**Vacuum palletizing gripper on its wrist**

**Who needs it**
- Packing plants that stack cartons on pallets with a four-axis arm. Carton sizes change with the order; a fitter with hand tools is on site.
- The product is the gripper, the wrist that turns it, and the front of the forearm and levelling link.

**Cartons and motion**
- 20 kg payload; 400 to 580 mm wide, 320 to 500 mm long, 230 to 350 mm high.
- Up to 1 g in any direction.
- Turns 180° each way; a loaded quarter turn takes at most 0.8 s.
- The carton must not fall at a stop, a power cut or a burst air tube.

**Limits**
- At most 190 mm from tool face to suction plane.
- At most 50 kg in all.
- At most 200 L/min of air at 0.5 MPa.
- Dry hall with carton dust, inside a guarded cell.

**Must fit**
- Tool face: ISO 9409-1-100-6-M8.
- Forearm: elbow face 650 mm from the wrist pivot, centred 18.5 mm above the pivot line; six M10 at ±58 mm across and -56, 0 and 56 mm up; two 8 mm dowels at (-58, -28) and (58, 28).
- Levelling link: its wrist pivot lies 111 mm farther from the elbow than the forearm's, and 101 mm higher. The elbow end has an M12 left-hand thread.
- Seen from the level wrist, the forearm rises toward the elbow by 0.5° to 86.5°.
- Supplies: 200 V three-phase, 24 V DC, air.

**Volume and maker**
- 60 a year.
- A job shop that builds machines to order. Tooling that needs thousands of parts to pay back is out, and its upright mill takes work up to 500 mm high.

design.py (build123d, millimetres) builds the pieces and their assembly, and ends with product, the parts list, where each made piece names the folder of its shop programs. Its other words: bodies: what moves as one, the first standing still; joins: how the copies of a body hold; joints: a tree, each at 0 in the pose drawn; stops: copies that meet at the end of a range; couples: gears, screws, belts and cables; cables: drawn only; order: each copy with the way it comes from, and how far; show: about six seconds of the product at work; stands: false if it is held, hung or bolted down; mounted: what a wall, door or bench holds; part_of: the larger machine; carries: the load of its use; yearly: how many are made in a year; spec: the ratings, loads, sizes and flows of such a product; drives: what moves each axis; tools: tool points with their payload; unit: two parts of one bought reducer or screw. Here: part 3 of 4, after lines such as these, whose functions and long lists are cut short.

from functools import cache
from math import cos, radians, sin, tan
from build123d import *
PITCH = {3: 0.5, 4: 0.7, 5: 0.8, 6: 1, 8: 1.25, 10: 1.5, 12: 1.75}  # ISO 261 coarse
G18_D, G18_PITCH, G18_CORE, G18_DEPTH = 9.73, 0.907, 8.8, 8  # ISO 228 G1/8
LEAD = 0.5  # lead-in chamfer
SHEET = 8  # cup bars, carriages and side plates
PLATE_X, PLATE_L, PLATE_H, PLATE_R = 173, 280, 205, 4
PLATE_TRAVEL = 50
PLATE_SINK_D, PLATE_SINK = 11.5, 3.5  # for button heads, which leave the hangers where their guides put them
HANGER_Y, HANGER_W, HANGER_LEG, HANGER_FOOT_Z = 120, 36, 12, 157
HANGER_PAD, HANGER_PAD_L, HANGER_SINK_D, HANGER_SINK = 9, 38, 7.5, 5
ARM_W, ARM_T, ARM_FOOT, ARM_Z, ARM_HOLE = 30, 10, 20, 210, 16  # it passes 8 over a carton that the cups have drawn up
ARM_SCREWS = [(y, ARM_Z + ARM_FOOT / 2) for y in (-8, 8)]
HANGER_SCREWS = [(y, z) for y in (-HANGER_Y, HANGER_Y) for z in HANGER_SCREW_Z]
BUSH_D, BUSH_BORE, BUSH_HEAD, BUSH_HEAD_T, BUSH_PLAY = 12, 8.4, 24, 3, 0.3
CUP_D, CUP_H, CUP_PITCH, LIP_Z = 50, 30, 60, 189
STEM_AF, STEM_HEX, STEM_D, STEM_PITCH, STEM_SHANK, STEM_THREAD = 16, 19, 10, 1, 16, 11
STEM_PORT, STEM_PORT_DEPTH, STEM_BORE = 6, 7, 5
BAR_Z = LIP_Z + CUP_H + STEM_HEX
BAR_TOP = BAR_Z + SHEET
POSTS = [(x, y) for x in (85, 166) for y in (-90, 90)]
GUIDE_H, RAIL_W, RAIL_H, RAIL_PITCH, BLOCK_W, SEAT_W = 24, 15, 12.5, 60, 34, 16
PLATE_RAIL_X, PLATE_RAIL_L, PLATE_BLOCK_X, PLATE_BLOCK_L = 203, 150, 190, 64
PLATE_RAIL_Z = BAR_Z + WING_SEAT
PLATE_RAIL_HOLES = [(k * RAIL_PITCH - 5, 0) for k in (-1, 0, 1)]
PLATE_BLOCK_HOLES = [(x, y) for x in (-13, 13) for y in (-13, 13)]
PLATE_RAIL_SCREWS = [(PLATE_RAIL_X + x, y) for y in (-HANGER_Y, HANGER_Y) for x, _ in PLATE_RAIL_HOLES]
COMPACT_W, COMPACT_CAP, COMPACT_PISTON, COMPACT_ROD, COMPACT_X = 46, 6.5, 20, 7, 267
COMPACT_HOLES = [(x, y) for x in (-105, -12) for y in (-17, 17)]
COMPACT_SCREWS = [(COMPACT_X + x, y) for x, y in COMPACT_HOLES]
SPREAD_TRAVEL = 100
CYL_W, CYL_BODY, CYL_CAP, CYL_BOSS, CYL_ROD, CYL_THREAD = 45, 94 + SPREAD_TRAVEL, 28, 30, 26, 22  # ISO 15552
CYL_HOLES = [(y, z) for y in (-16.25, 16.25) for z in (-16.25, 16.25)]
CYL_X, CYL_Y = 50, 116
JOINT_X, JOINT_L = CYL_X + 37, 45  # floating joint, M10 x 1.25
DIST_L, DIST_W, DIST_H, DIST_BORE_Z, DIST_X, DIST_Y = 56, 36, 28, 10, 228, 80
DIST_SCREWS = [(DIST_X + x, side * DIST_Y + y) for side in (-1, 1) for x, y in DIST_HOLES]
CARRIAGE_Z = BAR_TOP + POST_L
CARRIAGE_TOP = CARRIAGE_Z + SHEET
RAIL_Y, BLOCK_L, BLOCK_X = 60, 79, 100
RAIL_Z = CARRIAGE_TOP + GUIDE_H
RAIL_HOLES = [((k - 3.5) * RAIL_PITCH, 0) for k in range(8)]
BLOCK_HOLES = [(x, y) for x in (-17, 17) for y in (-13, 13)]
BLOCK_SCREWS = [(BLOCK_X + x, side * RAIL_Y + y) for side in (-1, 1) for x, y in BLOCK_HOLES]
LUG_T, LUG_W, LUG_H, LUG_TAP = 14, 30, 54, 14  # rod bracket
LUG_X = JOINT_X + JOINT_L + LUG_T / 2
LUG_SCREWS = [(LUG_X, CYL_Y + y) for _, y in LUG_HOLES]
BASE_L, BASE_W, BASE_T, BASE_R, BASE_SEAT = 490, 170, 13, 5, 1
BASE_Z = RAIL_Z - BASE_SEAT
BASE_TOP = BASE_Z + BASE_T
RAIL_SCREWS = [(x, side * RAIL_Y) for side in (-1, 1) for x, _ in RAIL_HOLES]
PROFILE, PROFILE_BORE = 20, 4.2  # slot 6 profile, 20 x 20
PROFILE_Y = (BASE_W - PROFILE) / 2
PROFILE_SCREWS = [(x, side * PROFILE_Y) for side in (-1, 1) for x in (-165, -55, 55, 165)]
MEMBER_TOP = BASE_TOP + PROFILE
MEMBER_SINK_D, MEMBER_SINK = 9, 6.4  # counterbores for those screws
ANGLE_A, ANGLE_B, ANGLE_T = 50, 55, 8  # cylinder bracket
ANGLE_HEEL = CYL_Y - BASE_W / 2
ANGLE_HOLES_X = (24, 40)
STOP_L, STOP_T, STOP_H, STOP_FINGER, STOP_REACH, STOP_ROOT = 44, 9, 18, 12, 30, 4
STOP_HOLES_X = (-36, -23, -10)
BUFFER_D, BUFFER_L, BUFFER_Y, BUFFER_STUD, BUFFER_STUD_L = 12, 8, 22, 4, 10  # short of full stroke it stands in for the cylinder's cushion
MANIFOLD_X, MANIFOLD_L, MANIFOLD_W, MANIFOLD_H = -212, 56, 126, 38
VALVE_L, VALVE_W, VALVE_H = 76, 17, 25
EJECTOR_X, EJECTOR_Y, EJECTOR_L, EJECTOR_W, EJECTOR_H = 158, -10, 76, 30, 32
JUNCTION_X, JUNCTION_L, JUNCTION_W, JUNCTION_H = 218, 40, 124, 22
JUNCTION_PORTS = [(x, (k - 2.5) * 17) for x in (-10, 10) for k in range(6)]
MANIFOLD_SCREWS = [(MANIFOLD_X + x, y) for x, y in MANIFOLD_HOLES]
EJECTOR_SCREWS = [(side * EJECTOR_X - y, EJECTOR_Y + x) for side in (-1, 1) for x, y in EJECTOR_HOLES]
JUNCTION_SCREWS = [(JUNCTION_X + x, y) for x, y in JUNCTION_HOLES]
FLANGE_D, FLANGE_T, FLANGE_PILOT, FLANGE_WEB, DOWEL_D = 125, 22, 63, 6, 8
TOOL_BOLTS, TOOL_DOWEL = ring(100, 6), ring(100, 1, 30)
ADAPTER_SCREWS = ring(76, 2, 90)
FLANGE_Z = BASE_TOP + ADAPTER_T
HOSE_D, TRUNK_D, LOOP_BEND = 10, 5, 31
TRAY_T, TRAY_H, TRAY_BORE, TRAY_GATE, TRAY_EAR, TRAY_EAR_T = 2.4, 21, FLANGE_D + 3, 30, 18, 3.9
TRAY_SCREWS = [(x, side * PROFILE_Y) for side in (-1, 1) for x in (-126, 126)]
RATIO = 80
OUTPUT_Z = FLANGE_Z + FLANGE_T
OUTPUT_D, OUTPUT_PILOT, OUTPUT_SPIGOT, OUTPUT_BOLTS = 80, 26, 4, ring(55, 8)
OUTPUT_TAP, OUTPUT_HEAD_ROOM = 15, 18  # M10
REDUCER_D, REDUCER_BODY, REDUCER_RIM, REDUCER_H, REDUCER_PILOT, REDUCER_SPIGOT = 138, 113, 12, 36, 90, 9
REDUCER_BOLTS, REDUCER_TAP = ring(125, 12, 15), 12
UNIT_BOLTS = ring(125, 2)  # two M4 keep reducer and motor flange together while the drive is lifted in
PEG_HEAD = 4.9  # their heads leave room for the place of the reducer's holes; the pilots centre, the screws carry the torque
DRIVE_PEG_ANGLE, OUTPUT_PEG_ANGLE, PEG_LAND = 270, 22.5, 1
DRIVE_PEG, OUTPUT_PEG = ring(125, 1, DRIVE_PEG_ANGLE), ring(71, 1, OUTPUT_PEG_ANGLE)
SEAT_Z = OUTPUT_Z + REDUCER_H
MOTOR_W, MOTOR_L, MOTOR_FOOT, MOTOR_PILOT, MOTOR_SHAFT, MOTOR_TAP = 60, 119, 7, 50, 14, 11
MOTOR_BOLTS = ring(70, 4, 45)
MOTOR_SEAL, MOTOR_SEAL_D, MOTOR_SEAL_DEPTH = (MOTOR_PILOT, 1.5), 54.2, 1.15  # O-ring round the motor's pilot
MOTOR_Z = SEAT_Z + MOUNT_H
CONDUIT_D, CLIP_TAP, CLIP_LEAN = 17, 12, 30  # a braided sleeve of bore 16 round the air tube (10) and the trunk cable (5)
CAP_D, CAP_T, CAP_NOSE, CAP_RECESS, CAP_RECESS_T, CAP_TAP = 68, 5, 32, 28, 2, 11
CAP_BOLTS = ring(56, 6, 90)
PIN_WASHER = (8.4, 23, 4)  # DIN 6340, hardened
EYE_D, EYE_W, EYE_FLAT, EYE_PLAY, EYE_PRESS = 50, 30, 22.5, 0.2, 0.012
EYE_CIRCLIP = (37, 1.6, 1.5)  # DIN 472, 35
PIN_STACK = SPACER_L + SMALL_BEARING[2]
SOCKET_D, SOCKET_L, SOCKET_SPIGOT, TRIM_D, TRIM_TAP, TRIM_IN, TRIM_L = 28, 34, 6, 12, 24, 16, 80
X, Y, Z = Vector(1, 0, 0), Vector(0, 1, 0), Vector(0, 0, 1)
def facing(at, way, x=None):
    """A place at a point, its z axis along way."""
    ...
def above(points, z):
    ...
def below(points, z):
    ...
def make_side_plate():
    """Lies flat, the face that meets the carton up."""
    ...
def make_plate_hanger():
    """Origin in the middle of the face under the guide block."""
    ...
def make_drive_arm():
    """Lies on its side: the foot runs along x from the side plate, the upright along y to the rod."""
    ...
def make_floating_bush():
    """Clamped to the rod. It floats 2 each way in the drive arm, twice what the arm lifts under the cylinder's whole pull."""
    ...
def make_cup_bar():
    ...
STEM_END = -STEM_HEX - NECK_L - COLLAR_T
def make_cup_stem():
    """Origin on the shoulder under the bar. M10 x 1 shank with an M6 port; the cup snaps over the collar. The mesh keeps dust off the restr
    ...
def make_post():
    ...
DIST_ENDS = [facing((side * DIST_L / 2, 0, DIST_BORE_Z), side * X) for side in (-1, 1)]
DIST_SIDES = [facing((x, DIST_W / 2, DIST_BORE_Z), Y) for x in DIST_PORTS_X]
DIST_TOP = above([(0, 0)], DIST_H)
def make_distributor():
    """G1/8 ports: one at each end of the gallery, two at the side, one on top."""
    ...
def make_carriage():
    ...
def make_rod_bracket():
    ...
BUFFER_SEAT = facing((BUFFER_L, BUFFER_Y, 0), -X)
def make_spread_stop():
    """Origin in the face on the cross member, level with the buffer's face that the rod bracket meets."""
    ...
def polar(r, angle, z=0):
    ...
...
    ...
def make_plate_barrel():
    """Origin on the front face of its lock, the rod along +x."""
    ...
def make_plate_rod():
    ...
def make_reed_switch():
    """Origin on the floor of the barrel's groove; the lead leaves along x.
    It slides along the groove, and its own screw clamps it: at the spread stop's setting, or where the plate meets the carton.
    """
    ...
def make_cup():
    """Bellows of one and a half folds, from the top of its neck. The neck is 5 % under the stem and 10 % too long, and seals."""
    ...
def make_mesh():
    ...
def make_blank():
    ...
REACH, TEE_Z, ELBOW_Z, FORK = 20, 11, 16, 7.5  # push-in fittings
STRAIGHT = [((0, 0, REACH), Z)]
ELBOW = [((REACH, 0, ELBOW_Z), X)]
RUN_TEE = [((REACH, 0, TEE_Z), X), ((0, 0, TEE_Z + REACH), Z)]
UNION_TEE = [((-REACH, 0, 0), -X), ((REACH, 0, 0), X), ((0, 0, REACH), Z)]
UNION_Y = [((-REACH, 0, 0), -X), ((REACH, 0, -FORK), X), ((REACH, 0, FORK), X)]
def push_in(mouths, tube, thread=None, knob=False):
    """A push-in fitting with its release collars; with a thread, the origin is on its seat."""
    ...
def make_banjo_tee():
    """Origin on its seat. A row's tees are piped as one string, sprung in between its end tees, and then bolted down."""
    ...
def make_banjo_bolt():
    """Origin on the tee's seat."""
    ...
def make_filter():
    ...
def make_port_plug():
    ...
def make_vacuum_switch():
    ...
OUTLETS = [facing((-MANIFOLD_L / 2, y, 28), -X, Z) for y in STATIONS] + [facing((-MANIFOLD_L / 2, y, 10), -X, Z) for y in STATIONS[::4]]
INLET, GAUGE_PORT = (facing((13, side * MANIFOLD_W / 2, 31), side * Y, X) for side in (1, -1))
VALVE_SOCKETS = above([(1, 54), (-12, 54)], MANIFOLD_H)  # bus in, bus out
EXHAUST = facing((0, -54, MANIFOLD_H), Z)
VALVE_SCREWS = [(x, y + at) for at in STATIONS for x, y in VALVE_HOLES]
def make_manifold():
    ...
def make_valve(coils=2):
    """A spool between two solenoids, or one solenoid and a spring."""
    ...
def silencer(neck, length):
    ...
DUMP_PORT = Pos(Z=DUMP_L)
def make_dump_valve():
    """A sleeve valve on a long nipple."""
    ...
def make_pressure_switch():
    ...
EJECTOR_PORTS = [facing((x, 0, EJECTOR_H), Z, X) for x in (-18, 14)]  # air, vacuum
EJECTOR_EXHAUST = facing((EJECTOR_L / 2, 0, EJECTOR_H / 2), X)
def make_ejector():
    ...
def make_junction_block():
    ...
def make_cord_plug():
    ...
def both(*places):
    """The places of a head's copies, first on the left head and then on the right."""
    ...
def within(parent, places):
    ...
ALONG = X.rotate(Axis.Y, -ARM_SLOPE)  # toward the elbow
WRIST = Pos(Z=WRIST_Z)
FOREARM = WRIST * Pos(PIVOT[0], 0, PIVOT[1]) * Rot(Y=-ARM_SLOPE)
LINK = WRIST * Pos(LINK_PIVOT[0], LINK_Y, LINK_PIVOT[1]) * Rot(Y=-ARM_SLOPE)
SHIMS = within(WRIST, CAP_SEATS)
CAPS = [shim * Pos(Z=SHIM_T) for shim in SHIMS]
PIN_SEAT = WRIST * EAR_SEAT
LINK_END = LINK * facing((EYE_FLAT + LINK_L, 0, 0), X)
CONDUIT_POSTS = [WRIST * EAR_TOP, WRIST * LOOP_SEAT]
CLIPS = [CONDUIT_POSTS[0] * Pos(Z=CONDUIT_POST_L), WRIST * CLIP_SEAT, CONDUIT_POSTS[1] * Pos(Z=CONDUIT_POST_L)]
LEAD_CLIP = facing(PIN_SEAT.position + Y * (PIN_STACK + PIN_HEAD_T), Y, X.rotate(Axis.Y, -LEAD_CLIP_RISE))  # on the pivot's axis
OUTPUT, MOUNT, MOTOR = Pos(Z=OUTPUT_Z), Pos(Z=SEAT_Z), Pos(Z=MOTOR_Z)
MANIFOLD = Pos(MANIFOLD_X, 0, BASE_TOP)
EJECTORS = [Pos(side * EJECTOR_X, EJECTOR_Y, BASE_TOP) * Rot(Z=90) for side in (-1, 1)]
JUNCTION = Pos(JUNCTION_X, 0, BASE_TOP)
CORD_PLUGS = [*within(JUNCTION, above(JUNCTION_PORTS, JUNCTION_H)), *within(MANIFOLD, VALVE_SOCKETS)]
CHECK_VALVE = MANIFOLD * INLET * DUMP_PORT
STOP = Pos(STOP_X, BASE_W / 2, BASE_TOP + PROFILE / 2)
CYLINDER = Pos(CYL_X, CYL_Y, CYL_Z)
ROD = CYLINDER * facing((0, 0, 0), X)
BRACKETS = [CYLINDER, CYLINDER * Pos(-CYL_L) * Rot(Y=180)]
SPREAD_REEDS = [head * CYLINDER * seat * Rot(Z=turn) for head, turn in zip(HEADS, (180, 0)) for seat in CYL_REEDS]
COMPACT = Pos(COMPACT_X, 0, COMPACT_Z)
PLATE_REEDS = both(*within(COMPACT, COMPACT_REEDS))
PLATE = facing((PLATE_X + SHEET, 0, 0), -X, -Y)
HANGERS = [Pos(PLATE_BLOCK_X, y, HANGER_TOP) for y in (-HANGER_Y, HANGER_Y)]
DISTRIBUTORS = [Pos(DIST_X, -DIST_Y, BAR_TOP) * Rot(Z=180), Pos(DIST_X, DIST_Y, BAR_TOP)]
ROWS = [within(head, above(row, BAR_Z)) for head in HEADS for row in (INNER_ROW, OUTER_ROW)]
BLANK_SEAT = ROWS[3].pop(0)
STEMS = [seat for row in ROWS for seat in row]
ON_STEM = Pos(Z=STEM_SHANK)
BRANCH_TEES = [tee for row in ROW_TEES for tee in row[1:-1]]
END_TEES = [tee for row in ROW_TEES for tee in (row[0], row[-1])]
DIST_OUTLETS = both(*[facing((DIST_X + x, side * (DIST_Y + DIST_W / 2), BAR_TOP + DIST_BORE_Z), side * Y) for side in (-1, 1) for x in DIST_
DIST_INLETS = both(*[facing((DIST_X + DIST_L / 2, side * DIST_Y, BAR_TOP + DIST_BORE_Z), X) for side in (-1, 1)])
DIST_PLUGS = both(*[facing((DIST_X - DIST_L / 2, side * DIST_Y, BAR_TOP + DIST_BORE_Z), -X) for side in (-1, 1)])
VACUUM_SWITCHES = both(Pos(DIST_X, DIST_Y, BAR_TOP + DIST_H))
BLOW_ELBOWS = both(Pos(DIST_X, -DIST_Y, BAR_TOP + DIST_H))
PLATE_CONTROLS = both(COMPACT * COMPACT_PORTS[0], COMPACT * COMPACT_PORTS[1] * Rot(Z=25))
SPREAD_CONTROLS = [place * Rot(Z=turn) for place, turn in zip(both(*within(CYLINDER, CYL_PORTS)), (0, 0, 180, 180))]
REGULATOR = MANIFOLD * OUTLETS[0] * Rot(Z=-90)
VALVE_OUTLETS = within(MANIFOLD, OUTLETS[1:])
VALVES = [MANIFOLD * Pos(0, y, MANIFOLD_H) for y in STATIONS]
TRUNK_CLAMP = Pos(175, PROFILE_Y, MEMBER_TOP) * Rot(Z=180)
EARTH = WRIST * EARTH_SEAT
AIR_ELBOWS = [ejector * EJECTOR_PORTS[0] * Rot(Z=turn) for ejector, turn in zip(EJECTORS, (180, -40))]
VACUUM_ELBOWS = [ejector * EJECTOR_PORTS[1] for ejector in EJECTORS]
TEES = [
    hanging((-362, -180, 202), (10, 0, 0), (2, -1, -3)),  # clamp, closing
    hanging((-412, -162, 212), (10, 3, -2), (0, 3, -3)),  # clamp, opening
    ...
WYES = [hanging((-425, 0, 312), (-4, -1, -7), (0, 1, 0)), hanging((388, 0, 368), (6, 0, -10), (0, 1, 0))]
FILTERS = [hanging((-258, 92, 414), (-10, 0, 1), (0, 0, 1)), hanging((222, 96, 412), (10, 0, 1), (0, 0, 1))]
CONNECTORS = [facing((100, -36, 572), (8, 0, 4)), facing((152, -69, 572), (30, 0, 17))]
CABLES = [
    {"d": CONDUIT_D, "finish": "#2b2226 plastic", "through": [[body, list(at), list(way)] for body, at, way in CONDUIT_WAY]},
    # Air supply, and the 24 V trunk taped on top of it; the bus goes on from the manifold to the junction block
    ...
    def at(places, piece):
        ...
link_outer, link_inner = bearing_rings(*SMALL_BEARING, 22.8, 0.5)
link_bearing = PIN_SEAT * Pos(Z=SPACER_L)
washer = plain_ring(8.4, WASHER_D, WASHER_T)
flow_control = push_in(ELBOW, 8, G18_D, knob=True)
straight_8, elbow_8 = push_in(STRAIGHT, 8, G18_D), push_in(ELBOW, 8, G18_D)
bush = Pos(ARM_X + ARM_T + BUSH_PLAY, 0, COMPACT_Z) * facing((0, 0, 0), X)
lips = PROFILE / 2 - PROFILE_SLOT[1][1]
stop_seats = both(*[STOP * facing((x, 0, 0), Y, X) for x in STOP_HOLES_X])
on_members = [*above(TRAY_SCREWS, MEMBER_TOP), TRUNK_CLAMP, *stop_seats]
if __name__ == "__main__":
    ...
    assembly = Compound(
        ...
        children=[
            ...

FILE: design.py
            FOREARM * facing((0, 0, 0), Y) * make_bearing_sleeve(),  # Bearing sleeve-1
            FOREARM * facing((0, 0, 0), Y) * make_wrist_shaft(),  # Wrist shaft-1
            WRIST * make_wrist_housing(),  # Wrist housing-1
            *at(SHIMS, make_cap_shim()),  # Cap shim
            *at(CAPS, make_pivot_cap()),  # Pivot cap
            *at([cap * place for cap in CAPS for place in above(CAP_BOLTS, CAP_T)], cap_screw(5, 14)),  # Cap screw
            *at([cap * Pos(Z=CAP_T - CAP_RECESS_T) for cap in CAPS], cap_screw(8, 20)),  # Shaft screw
            LINK * facing((0, 0, 0), Y, X) * make_link_eye(),  # Link eye-1
            *at([LINK * facing((0, side * (EYE_GROOVE + EYE_CIRCLIP[2]), 0), side * Y) for side in (-1, 1)], circlip(*EYE_CIRCLIP)),  # Eye circlip
            LINK * Pos(EYE_FLAT) * make_link_tube(),  # Link tube-1
            LINK_END * make_link_socket(),  # Link socket-1
            LINK_END * Pos(Z=SOCKET_L - TRIM_IN) * make_turnbuckle_screw(),  # Turnbuckle screw-1
            LINK_END * Pos(Z=SOCKET_L) * thin_nut(TRIM_D),  # Turnbuckle nut-1
            link_bearing * link_outer,  # Link outer ring-1
            link_bearing * link_inner,  # Link inner ring-1
            PIN_SEAT * make_link_spacer(),  # Link spacer-1
            PIN_SEAT * facing((0, 0, PIN_STACK), -Z) * make_link_pin(),  # Link pin-1
            WRIST * EAR_RECESS * plain_ring(*PIN_WASHER),  # Pin washer-1
            WRIST * EAR_RECESS * Pos(Z=PIN_WASHER[2]) * cap_screw(8, 20),  # Pin screw-1
            *at(CONDUIT_POSTS, make_conduit_post()),  # Conduit post
            CLIPS[0] * make_clip(CONDUIT_D, CLIP_LEAN),  # Upper clip-1
            *at(CLIPS[1:], make_clip(CONDUIT_D)),  # Lower clip
            CLIPS[0] * Pos(Z=CLIP_FOOT) * cap_screw(5, 35),  # Upper clip screw-1
            CLIPS[2] * Pos(Z=CLIP_FOOT) * cap_screw(5, 35),  # Loop clip screw-1
            CLIPS[1] * Pos(Z=CLIP_FOOT) * cap_screw(5, 12),  # Lower clip screw-1
            LEAD_CLIP * make_clip(LEADS_D),  # Lead clip-1
            LEAD_CLIP * Pos(Z=CLIP_FOOT) * cap_screw(5, 12),  # Lead clip screw-1
            EARTH * make_earth_lug(),  # Earth lug-1
            EARTH * Pos(Z=LUG_SHEET) * cap_screw(5, 10),  # Earth screw-1
            *at(CONNECTORS, make_connector()),  # Motor connector
            MOUNT * make_motor_flange(),  # Motor flange-1
            MOTOR * make_motor_case(),  # Motor case-1
            MOTOR * make_motor_rotor(),  # Motor rotor-1
            *at(above(MOTOR_BOLTS, MOTOR_Z + MOTOR_FOOT), cap_screw(5, 16)),  # Motor screw
            MOTOR * Pos(Z=-MOTOR_SEAL_DEPTH / 2) * o_ring(*MOTOR_SEAL),  # Motor O-ring-1

            MOUNT * GREASE_PORT * Pos(Z=-LEAD) * set_screw(6, 8),  # Grease plug-1
            OUTPUT * make_wave_generator(),  # Wave generator-1
            OUTPUT * facing((0, 0, CAM_Z), -Z) * cap_screw(5, 14),  # Hub screw-1
            OUTPUT * make_reducer_case(),  # Reducer case-1
            OUTPUT * make_reducer_output(),  # Reducer output-1
            MOUNT * Pos(Z=-O_RING_GROOVE[1] / 2) * o_ring(*O_RING),  # Reducer O-ring-1
            *at(below(REDUCER_BOLTS, SEAT_Z - REDUCER_RIM), cap_screw(6, 30)),  # Reducer screw
            *at(below(UNIT_BOLTS, SEAT_Z - REDUCER_RIM), cap_screw(4, 18)),  # Drive screw
            facing((*DRIVE_PEG[0], SEAT_Z), -Z, polar(1, DRIVE_PEG_ANGLE)) * diamond_pin(14, 10),  # Drive dowel-1
            Pos(Z=FLANGE_Z) * make_tool_flange(),  # Tool flange-1
            facing((*OUTPUT_PEG[0], OUTPUT_Z), Z, polar(1, OUTPUT_PEG_ANGLE)) * diamond_pin(10, 6),  # Output dowel-1
            *at(below(OUTPUT_BOLTS, OUTPUT_Z - FLANGE_WEB), cap_screw(10, 20)),  # Output screw
            Pos(Z=BASE_TOP) * make_tool_adapter(),  # Tool adapter-1
            Pos(*TOOL_DOWEL[0], BASE_TOP - 6) * dowel(DOWEL_D, 32),  # Dowel-1
            *at(below(ADAPTER_SCREWS, BASE_Z), cap_screw(6, 25)),  # Adapter screw
            *at(below(TOOL_BOLTS, BASE_Z), cap_screw(8, 40)),  # Tool screw
            Pos(Z=BASE_Z) * make_base_plate(),  # Base plate-1
            *at([Pos(0, side * PROFILE_Y, BASE_TOP + PROFILE / 2) for side in (-1, 1)], make_cross_member()),  # Cross member
            *at([*above(PROFILE_SCREWS, BASE_TOP + lips), *[seat * facing((0, 0, -lips), -Z, X) for seat in on_members]], make_slot_nut()),  # Slot nut
            *at(below(PROFILE_SCREWS, BASE_Z + MEMBER_SINK), cap_screw(5, 12)),  # Member screw
            Pos(Z=MEMBER_TOP) * make_loop_tray(),  # Loop tray-1
            *at(above(TRAY_SCREWS, MEMBER_TOP + TRAY_EAR_T), plain_ring(5.3, 10, 1, 0.1)),  # Tray washer
            *at(above(TRAY_SCREWS, MEMBER_TOP + TRAY_EAR_T + 1), cap_screw(5, 10)),  # Tray screw
            *at(both(STOP), make_spread_stop()),  # Spread stop
            *at(both(STOP * BUFFER_SEAT), make_stop_buffer()),  # Stop buffer
            *at([seat * Pos(Z=STOP_T) for seat in stop_seats], cap_screw(5, 14)),  # Stop screw
            TRUNK_CLAMP * make_cable_clamp(),  # Cable clamp-1
            TRUNK_CLAMP * Pos(Z=CLAMP_T) * cap_screw(5, 8),  # Clamp screw-1
            *at([Pos(0, side * RAIL_Y, RAIL_Z) for side in (-1, 1)], rail(BASE_L, RAIL_HOLES)),  # Rail
            *at(below(RAIL_SCREWS, RAIL_Z - RAIL_H + RAIL_SUNK), cap_screw(4, 16)),  # Rail screw
            *at(both(*BRACKETS), make_cylinder_bracket()),  # Cylinder bracket
            *at(both(*[b * facing((x, ANGLE_T - ANGLE_HEEL, 0), Y) for b in BRACKETS for x in ANGLE_HOLES_X]), cap_screw(6, 20)),  # Bracket screw
            *at(both(CYLINDER), make_spread_barrel()),  # Spread cylinder
            *at(both(*[b * facing((ANGLE_T, y, z), X) for b in BRACKETS for y, z in CYL_HOLES]), cap_screw(6, 20)),  # Cylinder screw
            *at(SPREAD_CONTROLS, flow_control),  # Spread flow control
            *at(SPREAD_REEDS, make_reed_switch()),  # Spread switch
            MANIFOLD * make_manifold(),  # Manifold-1
            *at(above(MANIFOLD_SCREWS, BASE_TOP + MANIFOLD_H), cap_screw(4, 45)),  # Manifold screw
            *at(VALVES[::4], make_valve()),  # Cylinder valve
            *at(VALVES[1::2], make_valve()),  # Vacuum valve
            VALVES[2] * make_valve(coils=1),  # Blow-off valve-1
            REGULATOR * flow_control,  # Clamp regulator-1
            *at(within(MANIFOLD, above(VALVE_SCREWS, MANIFOLD_H + VALVE_H)), cap_screw(3, 30)),  # Valve screw
            *at(VALVE_OUTLETS, straight_8),  # Valve outlet
            MANIFOLD * EXHAUST * silencer(28, 50),  # Valve silencer-1
            MANIFOLD * INLET * make_dump_valve(),  # Dump valve-1
            CHECK_VALVE * push_in(ELBOW, HOSE_D, G18_D),  # Check valve-1
            MANIFOLD * GAUGE_PORT * make_pressure_switch(),  # Pressure switch-1
            *at(EJECTORS, make_ejector()),  # Ejector
            *at(above(EJECTOR_SCREWS, BASE_TOP + EJECTOR_H), cap_screw(4, 40)),  # Ejector screw
            *at([ejector * EJECTOR_EXHAUST for ejector in EJECTORS], silencer(4, 28)),  # Ejector silencer
            *at(AIR_ELBOWS, elbow_8),  # Air elbow
            *at(VACUUM_ELBOWS, push_in(ELBOW, 10, G18_D)),  # Vacuum elbow
            *at(FILTERS, make_filter()),  # Vacuum filter
            *at(WYES, push_in(UNION_Y, 10)),  # Union Y
            *at(TEES, push_in(UNION_TEE, 8)),  # Union tee
            JUNCTION * make_junction_block(),  # Junction block-1
            *at(above(JUNCTION_SCREWS, BASE_TOP + JUNCTION_H), cap_screw(4, 30)),  # Junction screw
            *at(CORD_PLUGS, make_cord_plug()),  # Cord plug
            *at(both(ROD), make_spread_rod()),  # Spread rod
            *at(both(ROD * Pos(Z=JOINT_X - CYL_X - 5)), thin_nut()),  # Rod nut
            *at(both(ROD * Pos(Z=JOINT_X - CYL_X)), make_floating_joint()),  # Floating joint
            *at(both(ROD * Pos(Z=LUG_X + LUG_T / 2 - CYL_X)), thin_nut()),  # Joint nut
            *at(both(Pos(LUG_X, CYL_Y, CARRIAGE_TOP)), make_rod_bracket()),  # Rod bracket
            *at(both(*below(LUG_SCREWS, CARRIAGE_Z)), cap_screw(6, 20)),  # Rod bracket screw
            *at(both(*above([(BLOCK_X, -RAIL_Y), (BLOCK_X, RAIL_Y)], RAIL_Z)), block(BLOCK_L, BLOCK_HOLES)),  # Guide block
            *at(both(Pos(Z=CARRIAGE_Z)), make_carriage()),  # Carriage
            *at(both(*below(BLOCK_SCREWS, CARRIAGE_Z)), cap_screw(4, 12)),  # Block screw
            *at(both(*above(POSTS, BAR_TOP)), make_post()),  # Post
            *at(both(*above(POSTS, CARRIAGE_TOP)), flat_screw(6, 20)),  # Upper post screw
            *at(both(*below(POSTS, BAR_Z)), cap_screw(6, 20)),  # Lower post screw
            *at(both(Pos(Z=BAR_Z)), make_cup_bar()),  # Cup bar
            *at(STEMS, make_cup_stem()),  # Cup stem
            *at([seat * Pos(Z=SHEET) for seat in STEMS], thin_nut()),  # Stem nut
            *at([seat * Pos(Z=STEM_END + 0.5) for seat in STEMS], make_mesh()),  # Mesh filter
            *at([seat * Pos(Z=-STEM_HEX) for seat in STEMS], make_cup()),  # Cup
            BLANK_SEAT * make_blank(),  # Blanking plug-1
            *at(BRANCH_TEES, make_banjo_tee()),  # Cup tee
            *at(BRANCH_TEES, make_banjo_bolt()),  # Banjo bolt
            *at(END_TEES, push_in(RUN_TEE, 6, STEM_PORT)),  # End tee
            *at(both(*DISTRIBUTORS), make_distributor()),  # Distributor
            *at(both(*above(DIST_SCREWS, BAR_TOP + DIST_H)), cap_screw(4, 35)),  # Distributor screw
            *at(DIST_OUTLETS, push_in(STRAIGHT, 6, G18_D)),  # Distributor outlet
            *at(DIST_INLETS, push_in(STRAIGHT, 10, G18_D)),  # Distributor inlet
            *at(DIST_PLUGS, make_port_plug()),  # Port plug
            *at(VACUUM_SWITCHES, make_vacuum_switch()),  # Vacuum switch
            *at(BLOW_ELBOWS, flow_control),  # Blow-off throttle
            *at(both(COMPACT), make_plate_barrel()),  # Plate cylinder
            *at(both(*below(COMPACT_SCREWS, BAR_Z)), cap_screw(5, 16)),  # Plate cylinder screw
            *at(PLATE_CONTROLS, flow_control),  # Plate flow control
            *at(PLATE_REEDS, make_reed_switch()),  # Plate switch
            *at(both(*[Pos(PLATE_RAIL_X, y, PLATE_RAIL_Z) for y in (-HANGER_Y, HANGER_Y)]), rail(PLATE_RAIL_L, PLATE_RAIL_HOLES)),  # Plate rail
            *at(both(*below(PLATE_RAIL_SCREWS, PLATE_RAIL_Z - RAIL_H + RAIL_SUNK)), cap_screw(4, 14)),  # Plate rail screw
            *at(both(*[h * Pos(Z=GUIDE_H) for h in HANGERS]), block(PLATE_BLOCK_L, PLATE_BLOCK_HOLES)),  # Plate block
            *at(both(*HANGERS), make_plate_hanger()),  # Plate hanger
            *at(both(*[h * place for h in HANGERS for place in below(PLATE_BLOCK_HOLES, HANGER_SINK - HANGER_PAD)]), cap_screw(4, 8)),  # Hanger screw
            *at(both(PLATE), make_side_plate()),  # Side plate
            *at(both(*within(PLATE, above(HANGER_SCREWS + ARM_SCREWS, SHEET - PLATE_SINK))), button_screw(16)),  # Side plate screw
            *at(both(facing((PLATE_X + SHEET, 0, ARM_Z), -Y, X)), make_drive_arm()),  # Drive arm
            *at(both(COMPACT * facing((0, 0, 0), X)), make_plate_rod()),  # Plate rod
            *at(both(COMPACT * facing((COMPACT_ROD, 0, 0), X)), washer),  # Rod washer
            *at(both(bush), make_floating_bush()),  # Floating bush
            *at(both(bush * Pos(Z=BUSH_HEAD_T)), cap_screw(8, 25)),  # Bush screw
        ]
    )

# ---------------------------------------------------------------- product

AL, STEEL, SHAFT_STEEL = "aluminium 6061-T6", "mild steel S235", "steel C45"
WHITE, NAVY, COIL, SILVER = "#e4dfd3 paint", "#1c2160 plastic", "#6b4a45 plastic", "aluminium"
MADE = {
    "Forearm near side": (STEEL, WHITE),
    "Forearm far side": (STEEL, WHITE),
    "Forearm nose": (STEEL, WHITE),
    "Forearm hub": (STEEL, WHITE),
    "Forearm flange": (STEEL, WHITE),
    "Link eye": (STEEL, WHITE),
    "Link tube": (STEEL, WHITE),
    "Link socket": (STEEL, WHITE),
    "Wrist housing": ("aluminium A356", WHITE),
    "Pivot cap": (SHAFT_STEEL, WHITE),
    "Wrist shaft": (SHAFT_STEEL, "blackened steel"),
    "Bearing sleeve": (SHAFT_STEEL, "blackened steel"),
    "Cap shim": ("stainless steel 304", "steel"),
    "Loop tray": ("PETG", "#b9b4b0 plastic"),
    "Link pin": (SHAFT_STEEL, "blackened steel"),
    "Link spacer": (SHAFT_STEEL, "blackened steel"),
    "Tool flange": (SHAFT_STEEL, "zinc steel"),
    "Floating bush": (SHAFT_STEEL, "zinc steel"),
    "Cup stem": ("brass C360", "nickel"),
    "Cross member": ("aluminium 6063-T6", SILVER),
    **dict.fromkeys(["Conduit post", "Motor flange", "Tool adapter", "Base plate", "Cylinder bracket", "Rod bracket", "Carriage"], (AL, SILVER)),
    **dict.fromkeys(["Post", "Cup bar", "Distributor", "Plate hanger", "Drive arm", "Spread stop"], (AL, SILVER)),
    "Side plate": (AL, "#f4f5f7 paint"),
}
STANDARD = {
    "ISO4762 M3x30": ["Valve screw"],
    "ISO4762 M4x8": ["Hanger screw"],
    "ISO4762 M4x12": ["Block screw"],
    "ISO4762 M4x14": ["Plate rail screw"],
    "ISO4762 M4x16": ["Rail screw"],
    "ISO4762 M4x18": ["Drive screw"],
    "ISO4762 M4x30": ["Junction screw"],
    "ISO4762 M4x35": ["Distributor screw"],
    "ISO4762 M4x40": ["Ejector screw"],
    "ISO4762 M4x45": ["Manifold screw"],
    "ISO4762 M5x8": ["Clamp screw"],
    "ISO4762 M5x10": ["Earth screw", "Tray screw"],
    "ISO4762 M5x12": ["Lower clip screw", "Lead clip screw", "Member screw"],
    "ISO4762 M5x14": ["Cap screw", "Hub screw", "Stop screw"],
    "ISO4762 M5x16": ["Motor screw", "Plate cylinder screw"],
    "ISO4762 M5x35": ["Upper clip screw", "Loop clip screw"],
    "ISO4762 M6x20": ["Bracket screw", "Cylinder screw", "Rod bracket screw", "Lower post screw"],
    "ISO4762 M6x25": ["Adapter screw"],
    "ISO4762 M6x30": ["Reducer screw"],
    "ISO4762 M8x20": ["Shaft screw", "Pin screw"],
    "ISO4762 M8x25": ["Bush screw"],
    "ISO4762 M8x40": ["Tool screw"],
    "ISO4762 M10x20": ["Output screw"],
    "ISO10642 M6x20": ["Upper post screw"],
    "ISO7380 M6x16": ["Side plate screw"],
    "ISO4026 M6x8": ["Grease plug"],
    "ISO4035 M10x1": ["Stem nut"],
    "ISO4035 M10x1.25": ["Rod nut", "Joint nut"],
    "ISO4035 M12": ["Turnbuckle nut"],
    "ISO7089 M5": ["Tray washer"],
    "ISO2338 8x32": ["Dowel"],
    "ORING 96x2": ["Reducer O-ring"],
    "ORING 50x1.5": ["Motor O-ring"],
}


def thread(place, d, depth, male=False, pitch=None):
    return {"male": male, "d": d, "pitch": pitch or PITCH[d], "from": list(place.position), "to": list((place * Pos(Z=-depth)).position)}


def tapped(places, d, depth):
    return [thread(place, d, depth) for place in places]


def ports(places, depth=G18_DEPTH):
    return [thread(place, G18_D, depth, pitch=G18_PITCH) for place in places]


def unit(name, material, finish, grams, threads=()):
    return {"bought": name, "material": material, "finish": finish, "grams": grams, **({"threads": list(threads)} if threads else {})}


G18_STUD = [thread(Location(), G18_D, 5, True, G18_PITCH)]
M6_STUD = [thread(Location(), STEM_PORT, 5, True)]
SERVO = "AC servo motor 400 W 200 V, 1.27 N m, 3000 rpm, flange 60, with spring-applied brake 24 V 7 W 1.5 N m, absolute encoder and shaft seal"
REDUCER = "strain wave reducer unit size 32, 80:1, with cross-roller output bearing and dowel holes"
WRIST_BEARING, LINK_BEARING = "angular contact ball bearing 7205 B, 25 x 52 x 15", "double-row ball bearing 3003-2RS, 17 x 35 x 14"
GUIDE = "profile guide size 15, caged balls, rail 490 with two long blocks (as SHS15LV)"
WING_GUIDE = "profile guide size 15, caged balls, rail 150 with one block (as SHS15V)"
LOCK = "with spring-applied one-way rod lock {} N, released through its bypass from the rear port"
LONG_CYLINDER = "pneumatic cylinder ISO 15552, 32 x 100, double acting, cushioned, magnetic piston, " + LOCK.format(600)
SHORT_CYLINDER = "direct-mount compact pneumatic cylinder 32 x 50, double acting, rubber bumpers, magnetic piston, " + LOCK.format(400)
EJECTOR = "two-stage vacuum ejector, 120 L/min, -85 kPa at 0.5 MPa, with check valve"
SOCKETS = "24 V fieldbus block: bus in and eleven inputs on keyed M8 sockets, electronic fuse 2 A"
FLOW_CONTROL = unit("one-way flow control elbow G1/8, tube 8", "PBT-GF30", NAVY, 22, G18_STUD)
REED = unit("reed switch 24 V 100 mA for a cylinder, with its groove clamp", "PA6", "black plastic", 6)
UNITS = {
    "Motor case": unit(SERVO, AL, "black paint", 1300),
    "Motor rotor": unit(SERVO, SHAFT_STEEL, "steel", 380, tapped(below([(0, 0)], -SHAFT_OUT), 5, SHAFT_TAP)),
    "Reducer case": unit(REDUCER, SHAFT_STEEL, "steel", 1950),
    "Reducer output": unit(REDUCER, SHAFT_STEEL, "steel", 900, tapped(below(OUTPUT_BOLTS, 0), 10, OUTPUT_TAP)),
    "Wave generator": unit(REDUCER, SHAFT_STEEL, "steel", 350),
    "Drive dowel": unit(f"hardened diamond locating pin, shank 5 m6 x 14, head {PEG_HEAD} g6 x 10", "tool steel O1", "steel", 3),
    "Output dowel": unit(f"hardened diamond locating pin, shank 5 m6 x 10, head {PEG_HEAD} g6 x 6", "tool steel O1", "steel", 2),
    "Wrist outer ring": unit(WRIST_BEARING, "bearing steel 100Cr6", "steel", 90),
    "Wrist inner ring": unit(WRIST_BEARING, "bearing steel 100Cr6", "steel", 40),
    "Link outer ring": unit(LINK_BEARING, "bearing steel 100Cr6", "steel", 38),
    "Link inner ring": unit(LINK_BEARING, "bearing steel 100Cr6", "steel", 17),
    "Turnbuckle screw": unit(
        "turnbuckle screw M12 x 80, right and left hand, with hexagon", SHAFT_STEEL, "zinc steel", 75, [thread(facing((0, 0, 0), -Z), TRIM_D, TRIM_L / 2 - 5, True)]
    ),
    "Wrist seal": unit("radial shaft seal 32 x 52 x 7", "rubber NBR", "black rubber", 14),
    "Hub circlip": unit("circlip DIN 472, 52 x 2", "spring steel", "blackened steel", 8) | {"flexible": True},
    "Eye circlip": unit("circlip DIN 472, 35 x 1.5", "spring steel", "blackened steel", 3) | {"flexible": True},
    "Pin washer": unit("hardened washer DIN 6340, 8.4 x 23 x 4", SHAFT_STEEL, "zinc steel", 11),
    "Rod washer": unit("washer ISO 7093 M8", STEEL, "zinc steel", 6),
    "Upper clip": unit("conduit clip 17, angled 30", "PA6", "white plastic", 6),
    "Lower clip": unit("conduit clip 17", "PA6", "white plastic", 6),
    "Lead clip": unit("cable clamp 12", "PA6", "white plastic", 4),
    "Cable clamp": unit("cable clamp 5", "PA6", "white plastic", 1),
    "Earth lug": unit("crimp ring terminal M5, 2.5 mm2", "copper", "tin", 1),
    "Motor connector": unit("circular connector M17, plug and coupling, keyed, 9 A", "zinc", "nickel", 70),
    "Slot nut": unit("T-slot nut M5, slot 6", STEEL, "zinc steel", 3, tapped(above([(0, 0)], 3.9), 5, 5.3)),
    "Rail": unit(GUIDE, "hardened shaft steel", "steel", 610),
    "Guide block": unit(GUIDE, "hardened shaft steel", "steel", 220, tapped(below(BLOCK_HOLES, -GUIDE_H), 4, BLOCK_TAP)),
    "Plate rail": unit(WING_GUIDE, "hardened shaft steel", "steel", 187),
    "Plate block": unit(WING_GUIDE, "hardened shaft steel", "steel", 190, tapped(below(PLATE_BLOCK_HOLES, -GUIDE_H), 4, BLOCK_TAP)),
    "Spread cylinder": unit(LONG_CYLINDER, AL, SILVER, 760, tapped(CYL_TAPS, 6, 16) + ports(CYL_PORTS)),
    "Spread rod": unit(LONG_CYLINDER, SHAFT_STEEL, "chrome", 240, [thread(Pos(Z=CYL_ROD + CYL_THREAD), 10, CYL_THREAD, True, 1.25)]),
    "Plate cylinder": unit(SHORT_CYLINDER, AL, SILVER, 480, tapped(below(COMPACT_HOLES, -COMPACT_W / 2), 5, 10) + ports(COMPACT_PORTS, 6.5)),
    "Plate rod": unit(SHORT_CYLINDER, SHAFT_STEEL, "chrome", 125, tapped([Pos(Z=COMPACT_ROD)], 8, 14)),
    "Floating joint": unit(
        "floating joint M10 x 1.25",
        STEEL,
        "zinc steel",
        110,
        [thread(facing((0, 0, 0), -Z), 10, 14, False, 1.25), thread(Pos(Z=JOINT_L + 22), 10, 22, True, 1.25)]
    ),
    "Stop buffer": unit(
        "polyurethane buffer 12 x 8, 90 Shore A, 1 J, with steel stud M4 x 10",
        "TPU",
        "black rubber",
        3,
        [thread(Location(), BUFFER_STUD, BUFFER_STUD_L, True)],
    ),
    "Spread flow control": FLOW_CONTROL,
    "Plate flow control": FLOW_CONTROL,
    "Spread switch": REED,
    "Plate switch": REED,
    "Manifold": unit(
        "valve manifold, five stations, G1/8, with fieldbus node, separate coil supply and two M8 sockets",
        AL,
        SILVER,
        520,
        ports([*OUTLETS, INLET, GAUGE_PORT, EXHAUST]) + tapped(above(VALVE_SCREWS, MANIFOLD_H), 3, 7) + [thread(p, 8, 8, pitch=1) for p in VALVE_SOCKETS],
    ),
    "Cylinder valve": unit("5/3 solenoid valve 24 V 1 W, two coils, spring-centred to exhaust, plug-in", AL, COIL, 85),
    "Vacuum valve": unit("3/2 solenoid valve 24 V 1 W, two coils, self-holding, plug-in", AL, COIL, 85),
    # No exhaust port: through one, the vacuum would draw air
    "Blow-off valve": unit("2/2 solenoid valve 24 V 1 W, normally closed, plug-in", AL, COIL, 70),
    "Clamp regulator": unit("pressure regulator elbow with return flow, 0.1 to 0.8 MPa, G1/8, tube 8", "PBT-GF30", NAVY, 22, G18_STUD),
    "Valve outlet": unit("push-in straight G1/8, tube 8", "PBT-GF30", NAVY, 11, G18_STUD),
    "Valve silencer": unit("sintered silencer G1/8, long neck", "sintered bronze", "brass", 45, G18_STUD),
    "Dump valve": unit("lockable 3/2 sleeve valve G1/8", AL, SILVER, 55, G18_STUD + ports([DUMP_PORT])),
    "Check valve": unit("push-in elbow with non-return valve G1/8, tube 10", "PBT-GF30", NAVY, 24, G18_STUD),
    "Pressure switch": unit("pressure sensor 24 V PNP, 0 to 1 MPa, G1/8", "PBT-GF30", "black plastic", 25, G18_STUD),
    "Ejector": unit(EJECTOR, AL, SILVER, 170, ports([*EJECTOR_PORTS, EJECTOR_EXHAUST])),
    "Ejector silencer": unit("porous silencer G1/8", "HDPE", "white plastic", 8, G18_STUD),
    "Air elbow": unit("push-in elbow G1/8, tube 8", "PBT-GF30", NAVY, 14, G18_STUD),
    "Blow-off throttle": unit("needle throttle elbow with a check valve in series, G1/8, tube 8", "PBT-GF30", NAVY, 22, G18_STUD),
    "Vacuum elbow": unit("push-in elbow G1/8, tube 10", "PBT-GF30", NAVY, 18, G18_STUD),
    "Vacuum filter": unit("in-line vacuum filter, tube 10", "PC", NAVY, 24),
    "Union Y": unit("push-in union Y, tube 10", "PBT-GF30", NAVY, 20),
    "Union tee": unit("push-in union tee, tube 8", "PBT-GF30", NAVY, 13),
    "Junction block": unit(SOCKETS, "PBT-GF30", "grey plastic", 150, [thread(p, 8, 8, pitch=1) for p in above(JUNCTION_PORTS, JUNCTION_H)]),
    "Cord plug": unit("moulded keyed cord plug M8, 24 V 2 A", "PA6", "black plastic", 8, [thread(Location(), 8, 6, True, 1)]),
    "Mesh filter": unit("mesh filter disc 8", "stainless steel 304", "steel", 0.3),
    "Cup": unit("bellows suction cup 50, 1.5 folds, 50 Shore A", "silicone", "#d4cb10 plastic", 15),
    "Blanking plug": unit("snap-in blanking plug 10.5", "TPE", "light grey plastic", 1),
    "Cup tee": unit("push-in double banjo body for M6, tube 6, with sealing rings", "PBT-GF30", NAVY, 6),
    "Banjo bolt": unit("hollow banjo bolt M6", "brass C360", "nickel", 6, M6_STUD),
    "End tee": unit("push-in run tee M6, tube 6", "PBT-GF30", NAVY, 10, M6_STUD),
    "Distributor outlet": unit("push-in straight G1/8, tube 6", "PBT-GF30", NAVY, 9, G18_STUD),
    "Distributor inlet": unit("push-in straight with non-return valve, opens toward the tube at 5 kPa, G1/8, tube 10", "PBT-GF30", NAVY, 20, G18_STUD),
    "Port plug": unit("screw plug G1/8", "brass C360", "nickel", 6, G18_STUD),
    "Vacuum switch": unit("vacuum switch 24 V PNP, 0 to -100 kPa, G1/8", "PBT-GF30", "#39508f plastic", 40, G18_STUD),
}

PIECES = {name: {"folder": name.lower().replace(" ", "_"), "material": material, "finish": finish} for name, (material, finish) in MADE.items()}
PIECES |= {name: {"bought": size} for size, names in STANDARD.items() for name in names} | UNITS
for name in ("Cap screw", "Shaft screw", "Pin screw"):
    PIECES[name]["finish"] = "blackened steel"
PIECES["Cup stem"]["threads"] = [thread(ON_STEM, STEM_D, STEM_THREAD, True, STEM_PITCH), thread(ON_STEM, STEM_PORT, STEM_PORT_DEPTH)]
PIECES["Spread stop"]["threads"] = tapped([BUFFER_SEAT], BUFFER_STUD, STOP_FINGER)
PIECES["Distributor"]["threads"] = ports(DIST_ENDS + DIST_SIDES + DIST_TOP)


def copies(name, count, first=1):
    return [f"{name}-{k}" for k in range(first, first + count)]


# Copies on each head and on each side plate: (left, right) where they differ
CUPS = (len(ROWS[0] + ROWS[1]), len(ROWS[2] + ROWS[3]))
ON_HEAD = {
    **dict.fromkeys(["Spread rod", "Rod nut", "Floating joint", "Joint nut", "Rod bracket", "Carriage", "Cup bar"], 1),
    **dict.fromkeys(["Vacuum switch", "Blow-off throttle", "Plate cylinder"], 1),
    **dict.fromkeys(["Rod bracket screw", "Guide block", "Distributor", "Distributor inlet", "Port plug"], 2),
    **dict.fromkeys(["Plate flow control", "Plate switch", "Plate rail"], 2),
    **dict.fromkeys(["Post", "Upper post screw", "Lower post screw", "End tee"], 4),
    **dict.fromkeys(["Distributor screw", "Distributor outlet", "Plate cylinder screw"], 4),
    **dict.fromkeys(["Cup stem", "Stem nut", "Mesh filter", "Cup"], CUPS),
    **dict.fromkeys(["Cup tee", "Banjo bolt"], (CUPS[0] - 4, CUPS[1] - 4)),
    "Plate rail screw": 6,
    "Block screw": 8,
}
ON_PLATE = {
    **dict.fromkeys(["Side plate", "Drive arm", "Plate rod", "Rod washer", "Floating bush", "Bush screw"], 1),
    "Plate block": 2,
    "Plate hanger": 2,
    "Side plate screw": 6,
    "Hanger screw": 8,
}

ON_FRAME = {
    **dict.fromkeys(["Reducer output", "Tool flange", "Output dowel", "Tool adapter", "Dowel", "Base plate", "Loop tray"], 1),
    **dict.fromkeys(["Manifold", "Valve silencer", "Dump valve", "Check valve", "Pressure switch", "Junction block"], 1),
    **dict.fromkeys(["Blow-off valve", "Clamp regulator", "Cable clamp", "Clamp screw"], 1),
    **dict.fromkeys(["Adapter screw", "Cross member", "Rail", "Spread cylinder", "Junction screw", "Ejector", "Ejector silencer"], 2),
    **dict.fromkeys(["Air elbow", "Vacuum elbow", "Vacuum filter", "Union Y", "Cylinder valve", "Vacuum valve", "Spread stop", "Stop buffer"], 2),
    **dict.fromkeys(["Cylinder bracket", "Spread flow control", "Spread switch", "Manifold screw", "Ejector screw"], 4),
    **dict.fromkeys(["Tray washer", "Tray screw"], 4),
    **dict.fromkeys(["Output screw", "Member screw", "Bracket screw"], 8),
    **dict.fromkeys(["Rail screw", "Cylinder screw"], 16),
    "Tool screw": len(TOOL_BOLTS),
    "Stop screw": 2 * len(STOP_HOLES_X),
    "Slot nut": len(PROFILE_SCREWS + TRAY_SCREWS) + 1 + 2 * len(STOP_HOLES_X),
    "Valve screw": len(VALVE_SCREWS),
    "Valve outlet": len(VALVE_OUTLETS),
    "Union tee": len(TEES),
    "Cord plug": len(CORD_PLUGS),
}


def of_side(side, *names):
    """The copies of these pieces on the left (0) or right (1) head or plate."""
    found = []
    for name in names:
        count = (ON_HEAD | ON_PLATE)[name]
        counts = count if isinstance(count, tuple) else (count, count)
        found += copies(name, counts[side], 1 + side * counts[0])
    return found


def of_frame(*names):
    return [copy for name in names for copy in copies(name, ON_FRAME[name])]


def put(names, way, travel):
    return {"put": [names] if isinstance(names, str) else names, "from": list(way), "travel": travel}


def first(*names):
    return {"put": list(names)}


def group(name, *steps):
    return {"group": name, "steps": list(steps)}


SIDES = [(0, "left", -1), (1, "right", 1)]


def bar_steps(side, name, sign):
    """A cup bar with all that it carries, built on the bench."""
    out, rear = X * sign, Y * sign

    def own(*names):
        return of_side(side, *names)

    outlets = own("Distributor outlet")
    return [
        group(
            f"{name} plate cylinder",
            first(*own("Plate cylinder", "Plate rod")),
            put(own("Plate flow control"), -rear, 20),
            put(own("Plate switch"), rear, 15),
        ),
        group(
            f"{name} bar",
            first(*own("Cup bar")),
            put(own("Cup stem") + ["Blanking plug-1"] * side, -Z, 30),
            put(own("Stem nut"), Z, 20),
            put(own("Mesh filter"), -Z, 10),
            put(own("End tee"), Z, 20),
            put(own("Cup tee"), Z, 20),
            put(own("Banjo bolt"), Z, 30),
            put(own("Distributor"), Z, 40),
            put(own("Distributor screw"), Z, 45),
            put(outlets[:2], -rear, 15),
            put(outlets[2:], rear, 15),
            put(own("Distributor inlet"), out, 15),
            put(own("Port plug"), -out, 10),
            put(own("Vacuum switch", "Blow-off throttle"), Z, 15),
            put(f"@{name} plate cylinder", Z, 70),
            put(own("Plate cylinder screw"), -Z, 25),
            put(own("Plate rail"), -Z, 30),
            put(own("Plate rail screw"), -Z, 25),
            put(own("Plate block"), out, 120),
            put(own("Plate hanger"), -Z, 30),
            put(own("Hanger screw"), -Z, 25),
        ),
    ]


def head_steps(side, name, sign):
    """A head goes under the frame."""
    out, rear = X * sign, Y * sign

    def own(*names):
        return of_side(side, *names)

    brackets = copies("Cylinder bracket", 2, 1 + 2 * side)
    feet, caps = copies("Bracket screw", 4, 1 + 4 * side), copies("Cylinder screw", 8, 1 + 8 * side)
    return [
        put(own("Guide block"), out, 170),
        group(f"{name} carriage", first(*own("Carriage")), put(own("Post"), -Z, 20), put(own("Upper post screw"), Z, 30)),
        put(f"@{name} carriage", -Z, 40),
        put(own("Block screw"), -Z, 20),
        put(brackets[0], rear, 30),
        put(feet[:2], rear, 30),
        put([f"Spread cylinder-{side + 1}", *own("Spread rod")], -out, 70),
        put(caps[:4], out, 25),
        put(brackets[1], -out, 20),
        put(caps[4:], -out, 25),
        put(feet[2:], rear, 30),
        put(own("Rod nut"), out, 25),
        put(own("Floating joint"), out, 20),
        put(own("Rod bracket"), out, 30),
        put(own("Rod bracket screw"), -Z, 25),
        put(own("Joint nut"), out, 15),
        group(f"{name} stop", first(f"Spread stop-{side + 1}"), put(f"Stop buffer-{side + 1}", -out, 15)),
        put(f"@{name} stop", rear, 20),
        put(copies("Stop screw", len(STOP_HOLES_X), 1 + len(STOP_HOLES_X) * side), rear, 20),
        put(copies("Spread flow control", 2, 1 + 2 * side), rear, 15),
        put(copies("Spread switch", 2, 1 + 2 * side), rear, 15),
        *bar_steps(side, name, sign),
        put(f"@{name} bar", -Z, 80),
        put(own("Lower post screw"), -Z, 25),
        group(f"{name} plate", first(*own("Side plate")), put(own("Drive arm"), out, 20), put(own("Side plate screw")[4:], -out, 25)),
        put(own("Rod washer"), out, 10),
        {"put": [f"@{name} plate"], "path": [[0, 0, -100]]},
        put(own("Side plate screw")[:4], -out, 25),
        put(own("Floating bush"), out, 20),
        put(own("Bush screw"), out, 35),
    ]


def ejector_steps(side, name):
    silenced = group(f"{name} ejector", first(f"Ejector-{side + 1}"), put(f"Ejector silencer-{side + 1}", Y, 15))
    return [silenced, put(f"@{name} ejector", Z, 40)]


def member_steps(k):
    """With the slot nuts for base plate, tray, cable clamp and spread stop."""
    nuts = copies("Slot nut", 4, 4 * k - 3) + copies("Slot nut", 2, 7 + 2 * k) + ["Slot nut-13"] * (k == 2)
    nuts += copies("Slot nut", len(STOP_HOLES_X), 14 + len(STOP_HOLES_X) * (k - 1))
    with_nuts = group(f"member {k}", first(f"Cross member-{k}"), put(nuts, X, BASE_L))
    return [with_nuts, put(f"@member {k}", Z, 20)]


ORDER = [
    # Forearm and link are welded, bored and painted before their circlips and bearings go in
    first("Forearm far side-1"),
    put("Forearm hub-1", -Y, 60),
    put("Forearm nose-1", -Y, 100),
    put("Forearm near side-1", -Y, 60),
    put("Forearm flange-1", ALONG, 30),
    put("Hub circlip-1", -Y, 40),
    put("Hub circlip-2", Y, 40),
    put(["Wrist outer ring-1", "Wrist inner ring-1"], -Y, 40),
    put("Bearing sleeve-1", Y, 90),
    put(["Wrist outer ring-2", "Wrist inner ring-2"], Y, 40),
    put("Wrist seal-1", -Y, 20),
    put("Wrist seal-2", Y, 20),
    group(
        "link",
        first("Link tube-1"),
        put("Link eye-1", -ALONG, 20),
        put("Link socket-1", ALONG, 20),
        put("Eye circlip-1", -Y, 20),
        put(["Link outer ring-1", "Link inner ring-1"], Y, 30),
        put("Eye circlip-2", Y, 20),
        group("turnbuckle", first("Turnbuckle screw-1"), put("Turnbuckle nut-1", -ALONG, 30)),
        put("@turnbuckle", ALONG, 25),
    ),
    group(
        "drive",
        first("Motor flange-1"),
        put("Drive dowel-1", -Z, 25),
        put("Motor O-ring-1", Z, 10),
        put(["Motor case-1", "Motor rotor-1"], Z, 45),
        put(copies("Motor screw", 4), Z, 125),
        put("Wave generator-1", -Z, 45),
        put("Hub screw-1", -Z, 25),
        put("Grease plug-1", Y, 15),
        put("Reducer O-ring-1", -Z, 15),
        put(["Reducer case-1", "Reducer output-1"], -Z, 30),
        put(copies("Drive screw", 2), -Z, 45),
    ),
    group("wrist", first("Wrist housing-1"), put("@drive", -Z, 160), put(copies("Reducer screw", 12), -Z, 50)),
    put("@wrist", -X, 120),
    put("Wrist shaft-1", -Y, 150),
    *[put(f"{name}-{k}", way, 40) for k, way in ((1, -Y), (2, Y)) for name in ("Cap shim", "Pivot cap")],
    *[put([*copies("Cap screw", 6, 6 * k - 5), f"Shaft screw-{k}"], way, 25) for k, way in ((1, -Y), (2, Y))],
    put("Link spacer-1", Y, 20),
    put("@link", Y, 30),
    put("Link pin-1", Y, 50),
    put("Pin washer-1", -Y, 10),
    put("Pin screw-1", -Y, 25),
    put("Conduit post-1", Z, 10),
    put("Upper clip-1", Z, 10),
    put("Upper clip screw-1", Z, 70),
    put("Lower clip-1", CLIP_WAY, 10),
    put("Lower clip screw-1", CLIP_WAY, 45),
    put("Conduit post-2", -Z, 10),
    put("Lower clip-2", -Z, 10),
    put("Loop clip screw-1", -Z, 70),
    put("Lead clip-1", Y, 10),
    put("Lead clip screw-1", Y, 45),
    put("Earth lug-1", Y, 10),
    put("Earth screw-1", Y, 20),
    put(copies("Motor connector", 2), -Y, 20),
    group("tool flange", first("Tool flange-1"), put("Output dowel-1", Z, 20)),
    put("@tool flange", -Z, 20),
    put(of_frame("Output screw"), -Z, 35),
    group(
        "frame",
        first("Base plate-1"),
        put("Tool adapter-1", Z, 15),
        put(of_frame("Adapter screw"), -Z, 30),
        put("Dowel-1", Z, 30),
        *member_steps(1),
        *member_steps(2),
        put(of_frame("Member screw"), -Z, 25),
        put("Loop tray-1", Z, 20),
        put(of_frame("Tray washer"), Z, 10),
        put(of_frame("Tray screw"), Z, 30),
        put("Cable clamp-1", Z, 10),
        put("Clamp screw-1", Z, 15),
        put(of_frame("Rail"), -Z, 30),
        put(of_frame("Rail screw"), -Z, 30),
        group(
            "valves",
            first("Manifold-1"),
            put(of_frame("Cylinder valve", "Vacuum valve", "Blow-off valve", "Valve silencer"), Z, 20),
            put(of_frame("Valve screw"), Z, 40),
            put(of_frame("Valve outlet", "Clamp regulator"), -X, 15),
            put("Dump valve-1", Y, 15),
            put("Check valve-1", Y, 15),
            put("Pressure switch-1", -Y, 15),
        ),
        *[step for side, name, _ in SIDES for step in ejector_steps(side, name)],
        put(of_frame("Ejector screw"), Z, 55),
        put(of_frame("Air elbow", "Vacuum elbow"), Z, 20),
        put("@valves", Z, 30),
        put("Junction block-1", Z, 30),
        put(of_frame("Manifold screw", "Junction screw"), Z, 55),
        put(of_frame("Cord plug"), Z, 20),
    ),
    put("@frame", -Z, 60),
    put(of_frame("Tool screw"), -Z, 50),
    *[step for side in SIDES for step in head_steps(*side)],
    put(copies("Cup", sum(CUPS)), -Z, 20),
    *[put(copy, Z, 5) for copy in of_frame("Vacuum filter", "Union tee", "Union Y")],
]

FOREARM_SEAMS = [
    ("Forearm near side-1", "Forearm far side-1"),
    *[(f"Forearm {side} side-1", f"Forearm {part}-1") for side in ("near", "far") for part in ("hub", "nose", "flange")],
    ("Link tube-1", "Link eye-1"),
    ("Link tube-1", "Link socket-1"),
]
PRESSED = [
    *[(copy, "Forearm hub-1") for copy in copies("Wrist outer ring", 2) + copies("Wrist seal", 2)],
    ("Link outer ring-1", "Link eye-1"),
    *zip(copies("Mesh filter", sum(CUPS)), copies("Cup stem", sum(CUPS))),
    ("Dowel-1", "Tool adapter-1"),
    ("Drive dowel-1", "Motor flange-1"),
    ("Output dowel-1", "Tool flange-1"),
]
SPREAD_GUIDE, PLATE_GUIDE = (BLOCK_X, RAIL_Y, RAIL_Z - RAIL_H / 2), (PLATE_BLOCK_X, HANGER_Y, PLATE_RAIL_Z - RAIL_H / 2)
# Pull (rated) and push (peak); the plates close at 0.3 MPa. The brake is the rod lock: with it a plate holds 607 N sideways, and a head 945
RATING = {"Spread": {"rated": 345, "peak": 400, "speed": 200, "brake": True}, "Plate": {"rated": 207, "peak": 400, "speed": 200, "brake": True}}
ARM_SWING = [-6, 80]  # the elbow's limits; they leave 5 degrees to the turning valve silencer below and to the motor above
PAYLOAD = 20  # kg


def slide(name, on, moves, sign, at, travel):
    return {"name": name, "type": "slide", "on": on, "moves": moves, "at": [sign * at[0], *at[1:]], "axis": [sign, 0, 0], "range": [0, travel]}


def inside_mouth(fitting):
    return list((fitting * Pos(Z=REACH - 3)).position)


def pivot(name, moves, place, after):
    return {"name": name, "type": "hinge", "on": "wrist", "moves": moves, "at": list(place.position), "axis": [0, -1, 0], "range": ARM_SWING, "after": after}


def move(dip, turn, spread, plates):
    heads = {f"{name} {kind}": value for _, name, _ in SIDES for kind, value in (("spread", spread), ("plate", plates))}
    return {"wrist pivot": dip, "link pivot": dip, "tool turn": turn, **heads}


product = {
    "name": "Vacuum palletizing gripper with side plates, on its wrist",
    "yearly": 60,
    "part_of": "four-axis palletizing robot",
    "stands": False,
    # The arm holds the ends of forearm and link, and they keep the wrist level; here the level wrist stands still
    "mounted": ["Wrist housing-1"],
    "pieces": PIECES,
    "bodies": {
        "wrist": ["Wrist housing-1"],
        "forearm": [f"Forearm {part}-1" for part in ("near side", "far side", "nose", "hub", "flange")]
        + [copy for name in ("Hub circlip", "Wrist outer ring", "Wrist seal") for copy in copies(name, 2)],
        "link": [f"{name}-1" for name in ("Link eye", "Link tube", "Link socket", "Link outer ring", "Turnbuckle screw", "Turnbuckle nut")]
        + [copy for name in ("Eye circlip", "Motor connector") for copy in copies(name, 2)],
        "rotor": ["Motor rotor-1", "Wave generator-1", "Hub screw-1"],
        "frame": of_frame(*ON_FRAME),
        **{f"{name} head": of_side(side, *ON_HEAD) + ["Blanking plug-1"] * side for side, name, _ in SIDES},
        **{f"{name} plate": of_side(side, *ON_PLATE) for side, name, _ in SIDES},
    },
    "joins": [
        *[[*pair, "weld"] for pair in FOREARM_SEAMS],  # MAG butt and fillet welds
        *[[*pair, "press"] for pair in PRESSED],
        *[[*pair, "snap"] for pair in zip(copies("Cup", sum(CUPS)), copies("Cup stem", sum(CUPS)))],
        ["Blanking plug-1", "Cup bar-2", "snap"],
        *[[f"{kind} switch-{k + 1}", f"{kind} cylinder-{k // 2 + 1}", "clamp"] for kind in RATING for k in range(4)],
        *[[copy, ring, "snap"] for name, ring in (("Hub circlip", "Forearm hub-1"), ("Eye circlip", "Link eye-1")) for copy in copies(name, 2)],
    ],
    "joints": [
        # Forearm and link are the long sides of a parallelogram, and swing alike; it closes at the arm's elbow
        pivot("wrist pivot", "forearm", FOREARM, after={"link pivot": ARM_SWING[1]}),
        pivot("link pivot", "link", LINK, after={"wrist pivot": ARM_SWING[0]}),
        {"name": "tool turn", "type": "hinge", "on": "wrist", "moves": "frame", "at": [0, 0, OUTPUT_Z], "axis": [0, 0, 1], "range": [-180, 180]},
        {"name": "rotor", "type": "hinge", "on": "wrist", "moves": "rotor", "at": [0, 0, MOTOR_Z], "axis": [0, 0, 1]},
        *[slide(f"{name} spread", "frame", f"{name} head", sign, SPREAD_GUIDE, SPREAD_TRAVEL) for _, name, sign in SIDES],
        *[slide(f"{name} plate", f"{name} head", f"{name} plate", sign, PLATE_GUIDE, PLATE_TRAVEL) for _, name, sign in SIDES],
    ],
    "stops": [
        *[
            {"joint": f"{name} {kind.lower()}", "at": end, "between": [f"{kind} rod-{side + 1}", f"{kind} cylinder-{side + 1}"]}
            for side, name, _ in SIDES
            for kind, end in (("Spread", 0), ("Plate", 0), ("Plate", PLATE_TRAVEL))
        ],
        *[{"joint": f"{name} spread", "at": SPREAD_TRAVEL, "between": [f"Rod bracket-{side + 1}", f"Stop buffer-{side + 1}"]} for side, name, _ in SIDES],
    ],
    "couples": [
        {"follows": "rotor", "drive": "tool turn", "ratio": -RATIO, "between": ["Wave generator-1", "Reducer output-1"], "unit": True},
    ],
    "drives": [
        # 1.27 N m (peak 3.8) x 80 at an efficiency of 0.75; the brake's 120 N m stops the loaded tool from full speed in 14 degrees
        {"joint": "tool turn", "by": ["Motor case-1", "Motor rotor-1"], "rated": 76, "peak": 228, "speed": 225, "brake": True},
        *[
            {"joint": f"{name} {kind.lower()}", "by": [f"{kind} cylinder-{side + 1}", f"{kind} rod-{side + 1}"], **RATING[kind]}
            for kind in ("Spread", "Plate")
            for side, name, _ in SIDES
        ],
    ],
    "tools": [{"on": "Base plate-1", "at": [0, 0, LIP_Z], "payload_kg": PAYLOAD}],
    "carries": [{"on": ["Cup bar-1", "Cup bar-2"], "newtons": round(PAYLOAD * 9.81)}],  # it hangs on the cups, which pass it to the bars
    # Supply rails and what they feed:
    #   air, 0.5 MPa, 160 L/min: tube 10 in the conduit and the tray, check valve, dump valve, manifold with its pressure switch;
    #     five valves for clamp, left vacuum, blow-off, right vacuum and spread
    #   24 V DC for bus and sensors, 0.3 A, fused at 2 A, from the cabinet: trunk in the conduit and the tray to the manifold's node, and
    #     on to the junction block; one input cable each to eight reed switches, two vacuum switches and the pressure switch
    #   24 V DC for the nine coils, 0.4 A, fused at 2 A, through the cabinet's safety relay: the trunk's second pair, to the manifold
    #   200 V three-phase, 2.8 A (peak 8.4), from the fused servo driver in the cabinet: power cable 4 x 0.75 + 2 x 0.34, connector, motor
    #   24 V DC, 0.3 A, from the driver's brake output through the safety relay: the power cable's pair, to the motor's brake
    #   5 V, 0.2 A, from the driver, and its 3.6 V battery for the turn count: encoder cable and its connector
    #   Protective earth, 2.5 mm2: along the link to a screw of its own on a bare spot face of the wrist
    #   The cabinet's two-channel stop cuts servo driver, brake output and coil supply: the brake closes, both 5/3 valves vent their
    #     cylinders, the rod locks keep plates and heads from opening, and the self-holding valves keep the vacuum on.
    #   A vented cylinder has no air for its flow controls to hold back: after each stop or dump the controller first fills
    #     the front chambers for 1 s, which draws heads and plates in, and only then lets them out.
    #   Under 0.4 MPa the pressure switch bars the next lift and has the load set down; check valve and rod locks keep the clamp shut.
    #   The plates pinch and the tool swings: the robot works inside a guarded cell.
    # The plates close first, throttled to like speed, which centres the carton, and lock; then the cups take hold.
    "cables": CABLES,
    "order": ORDER,
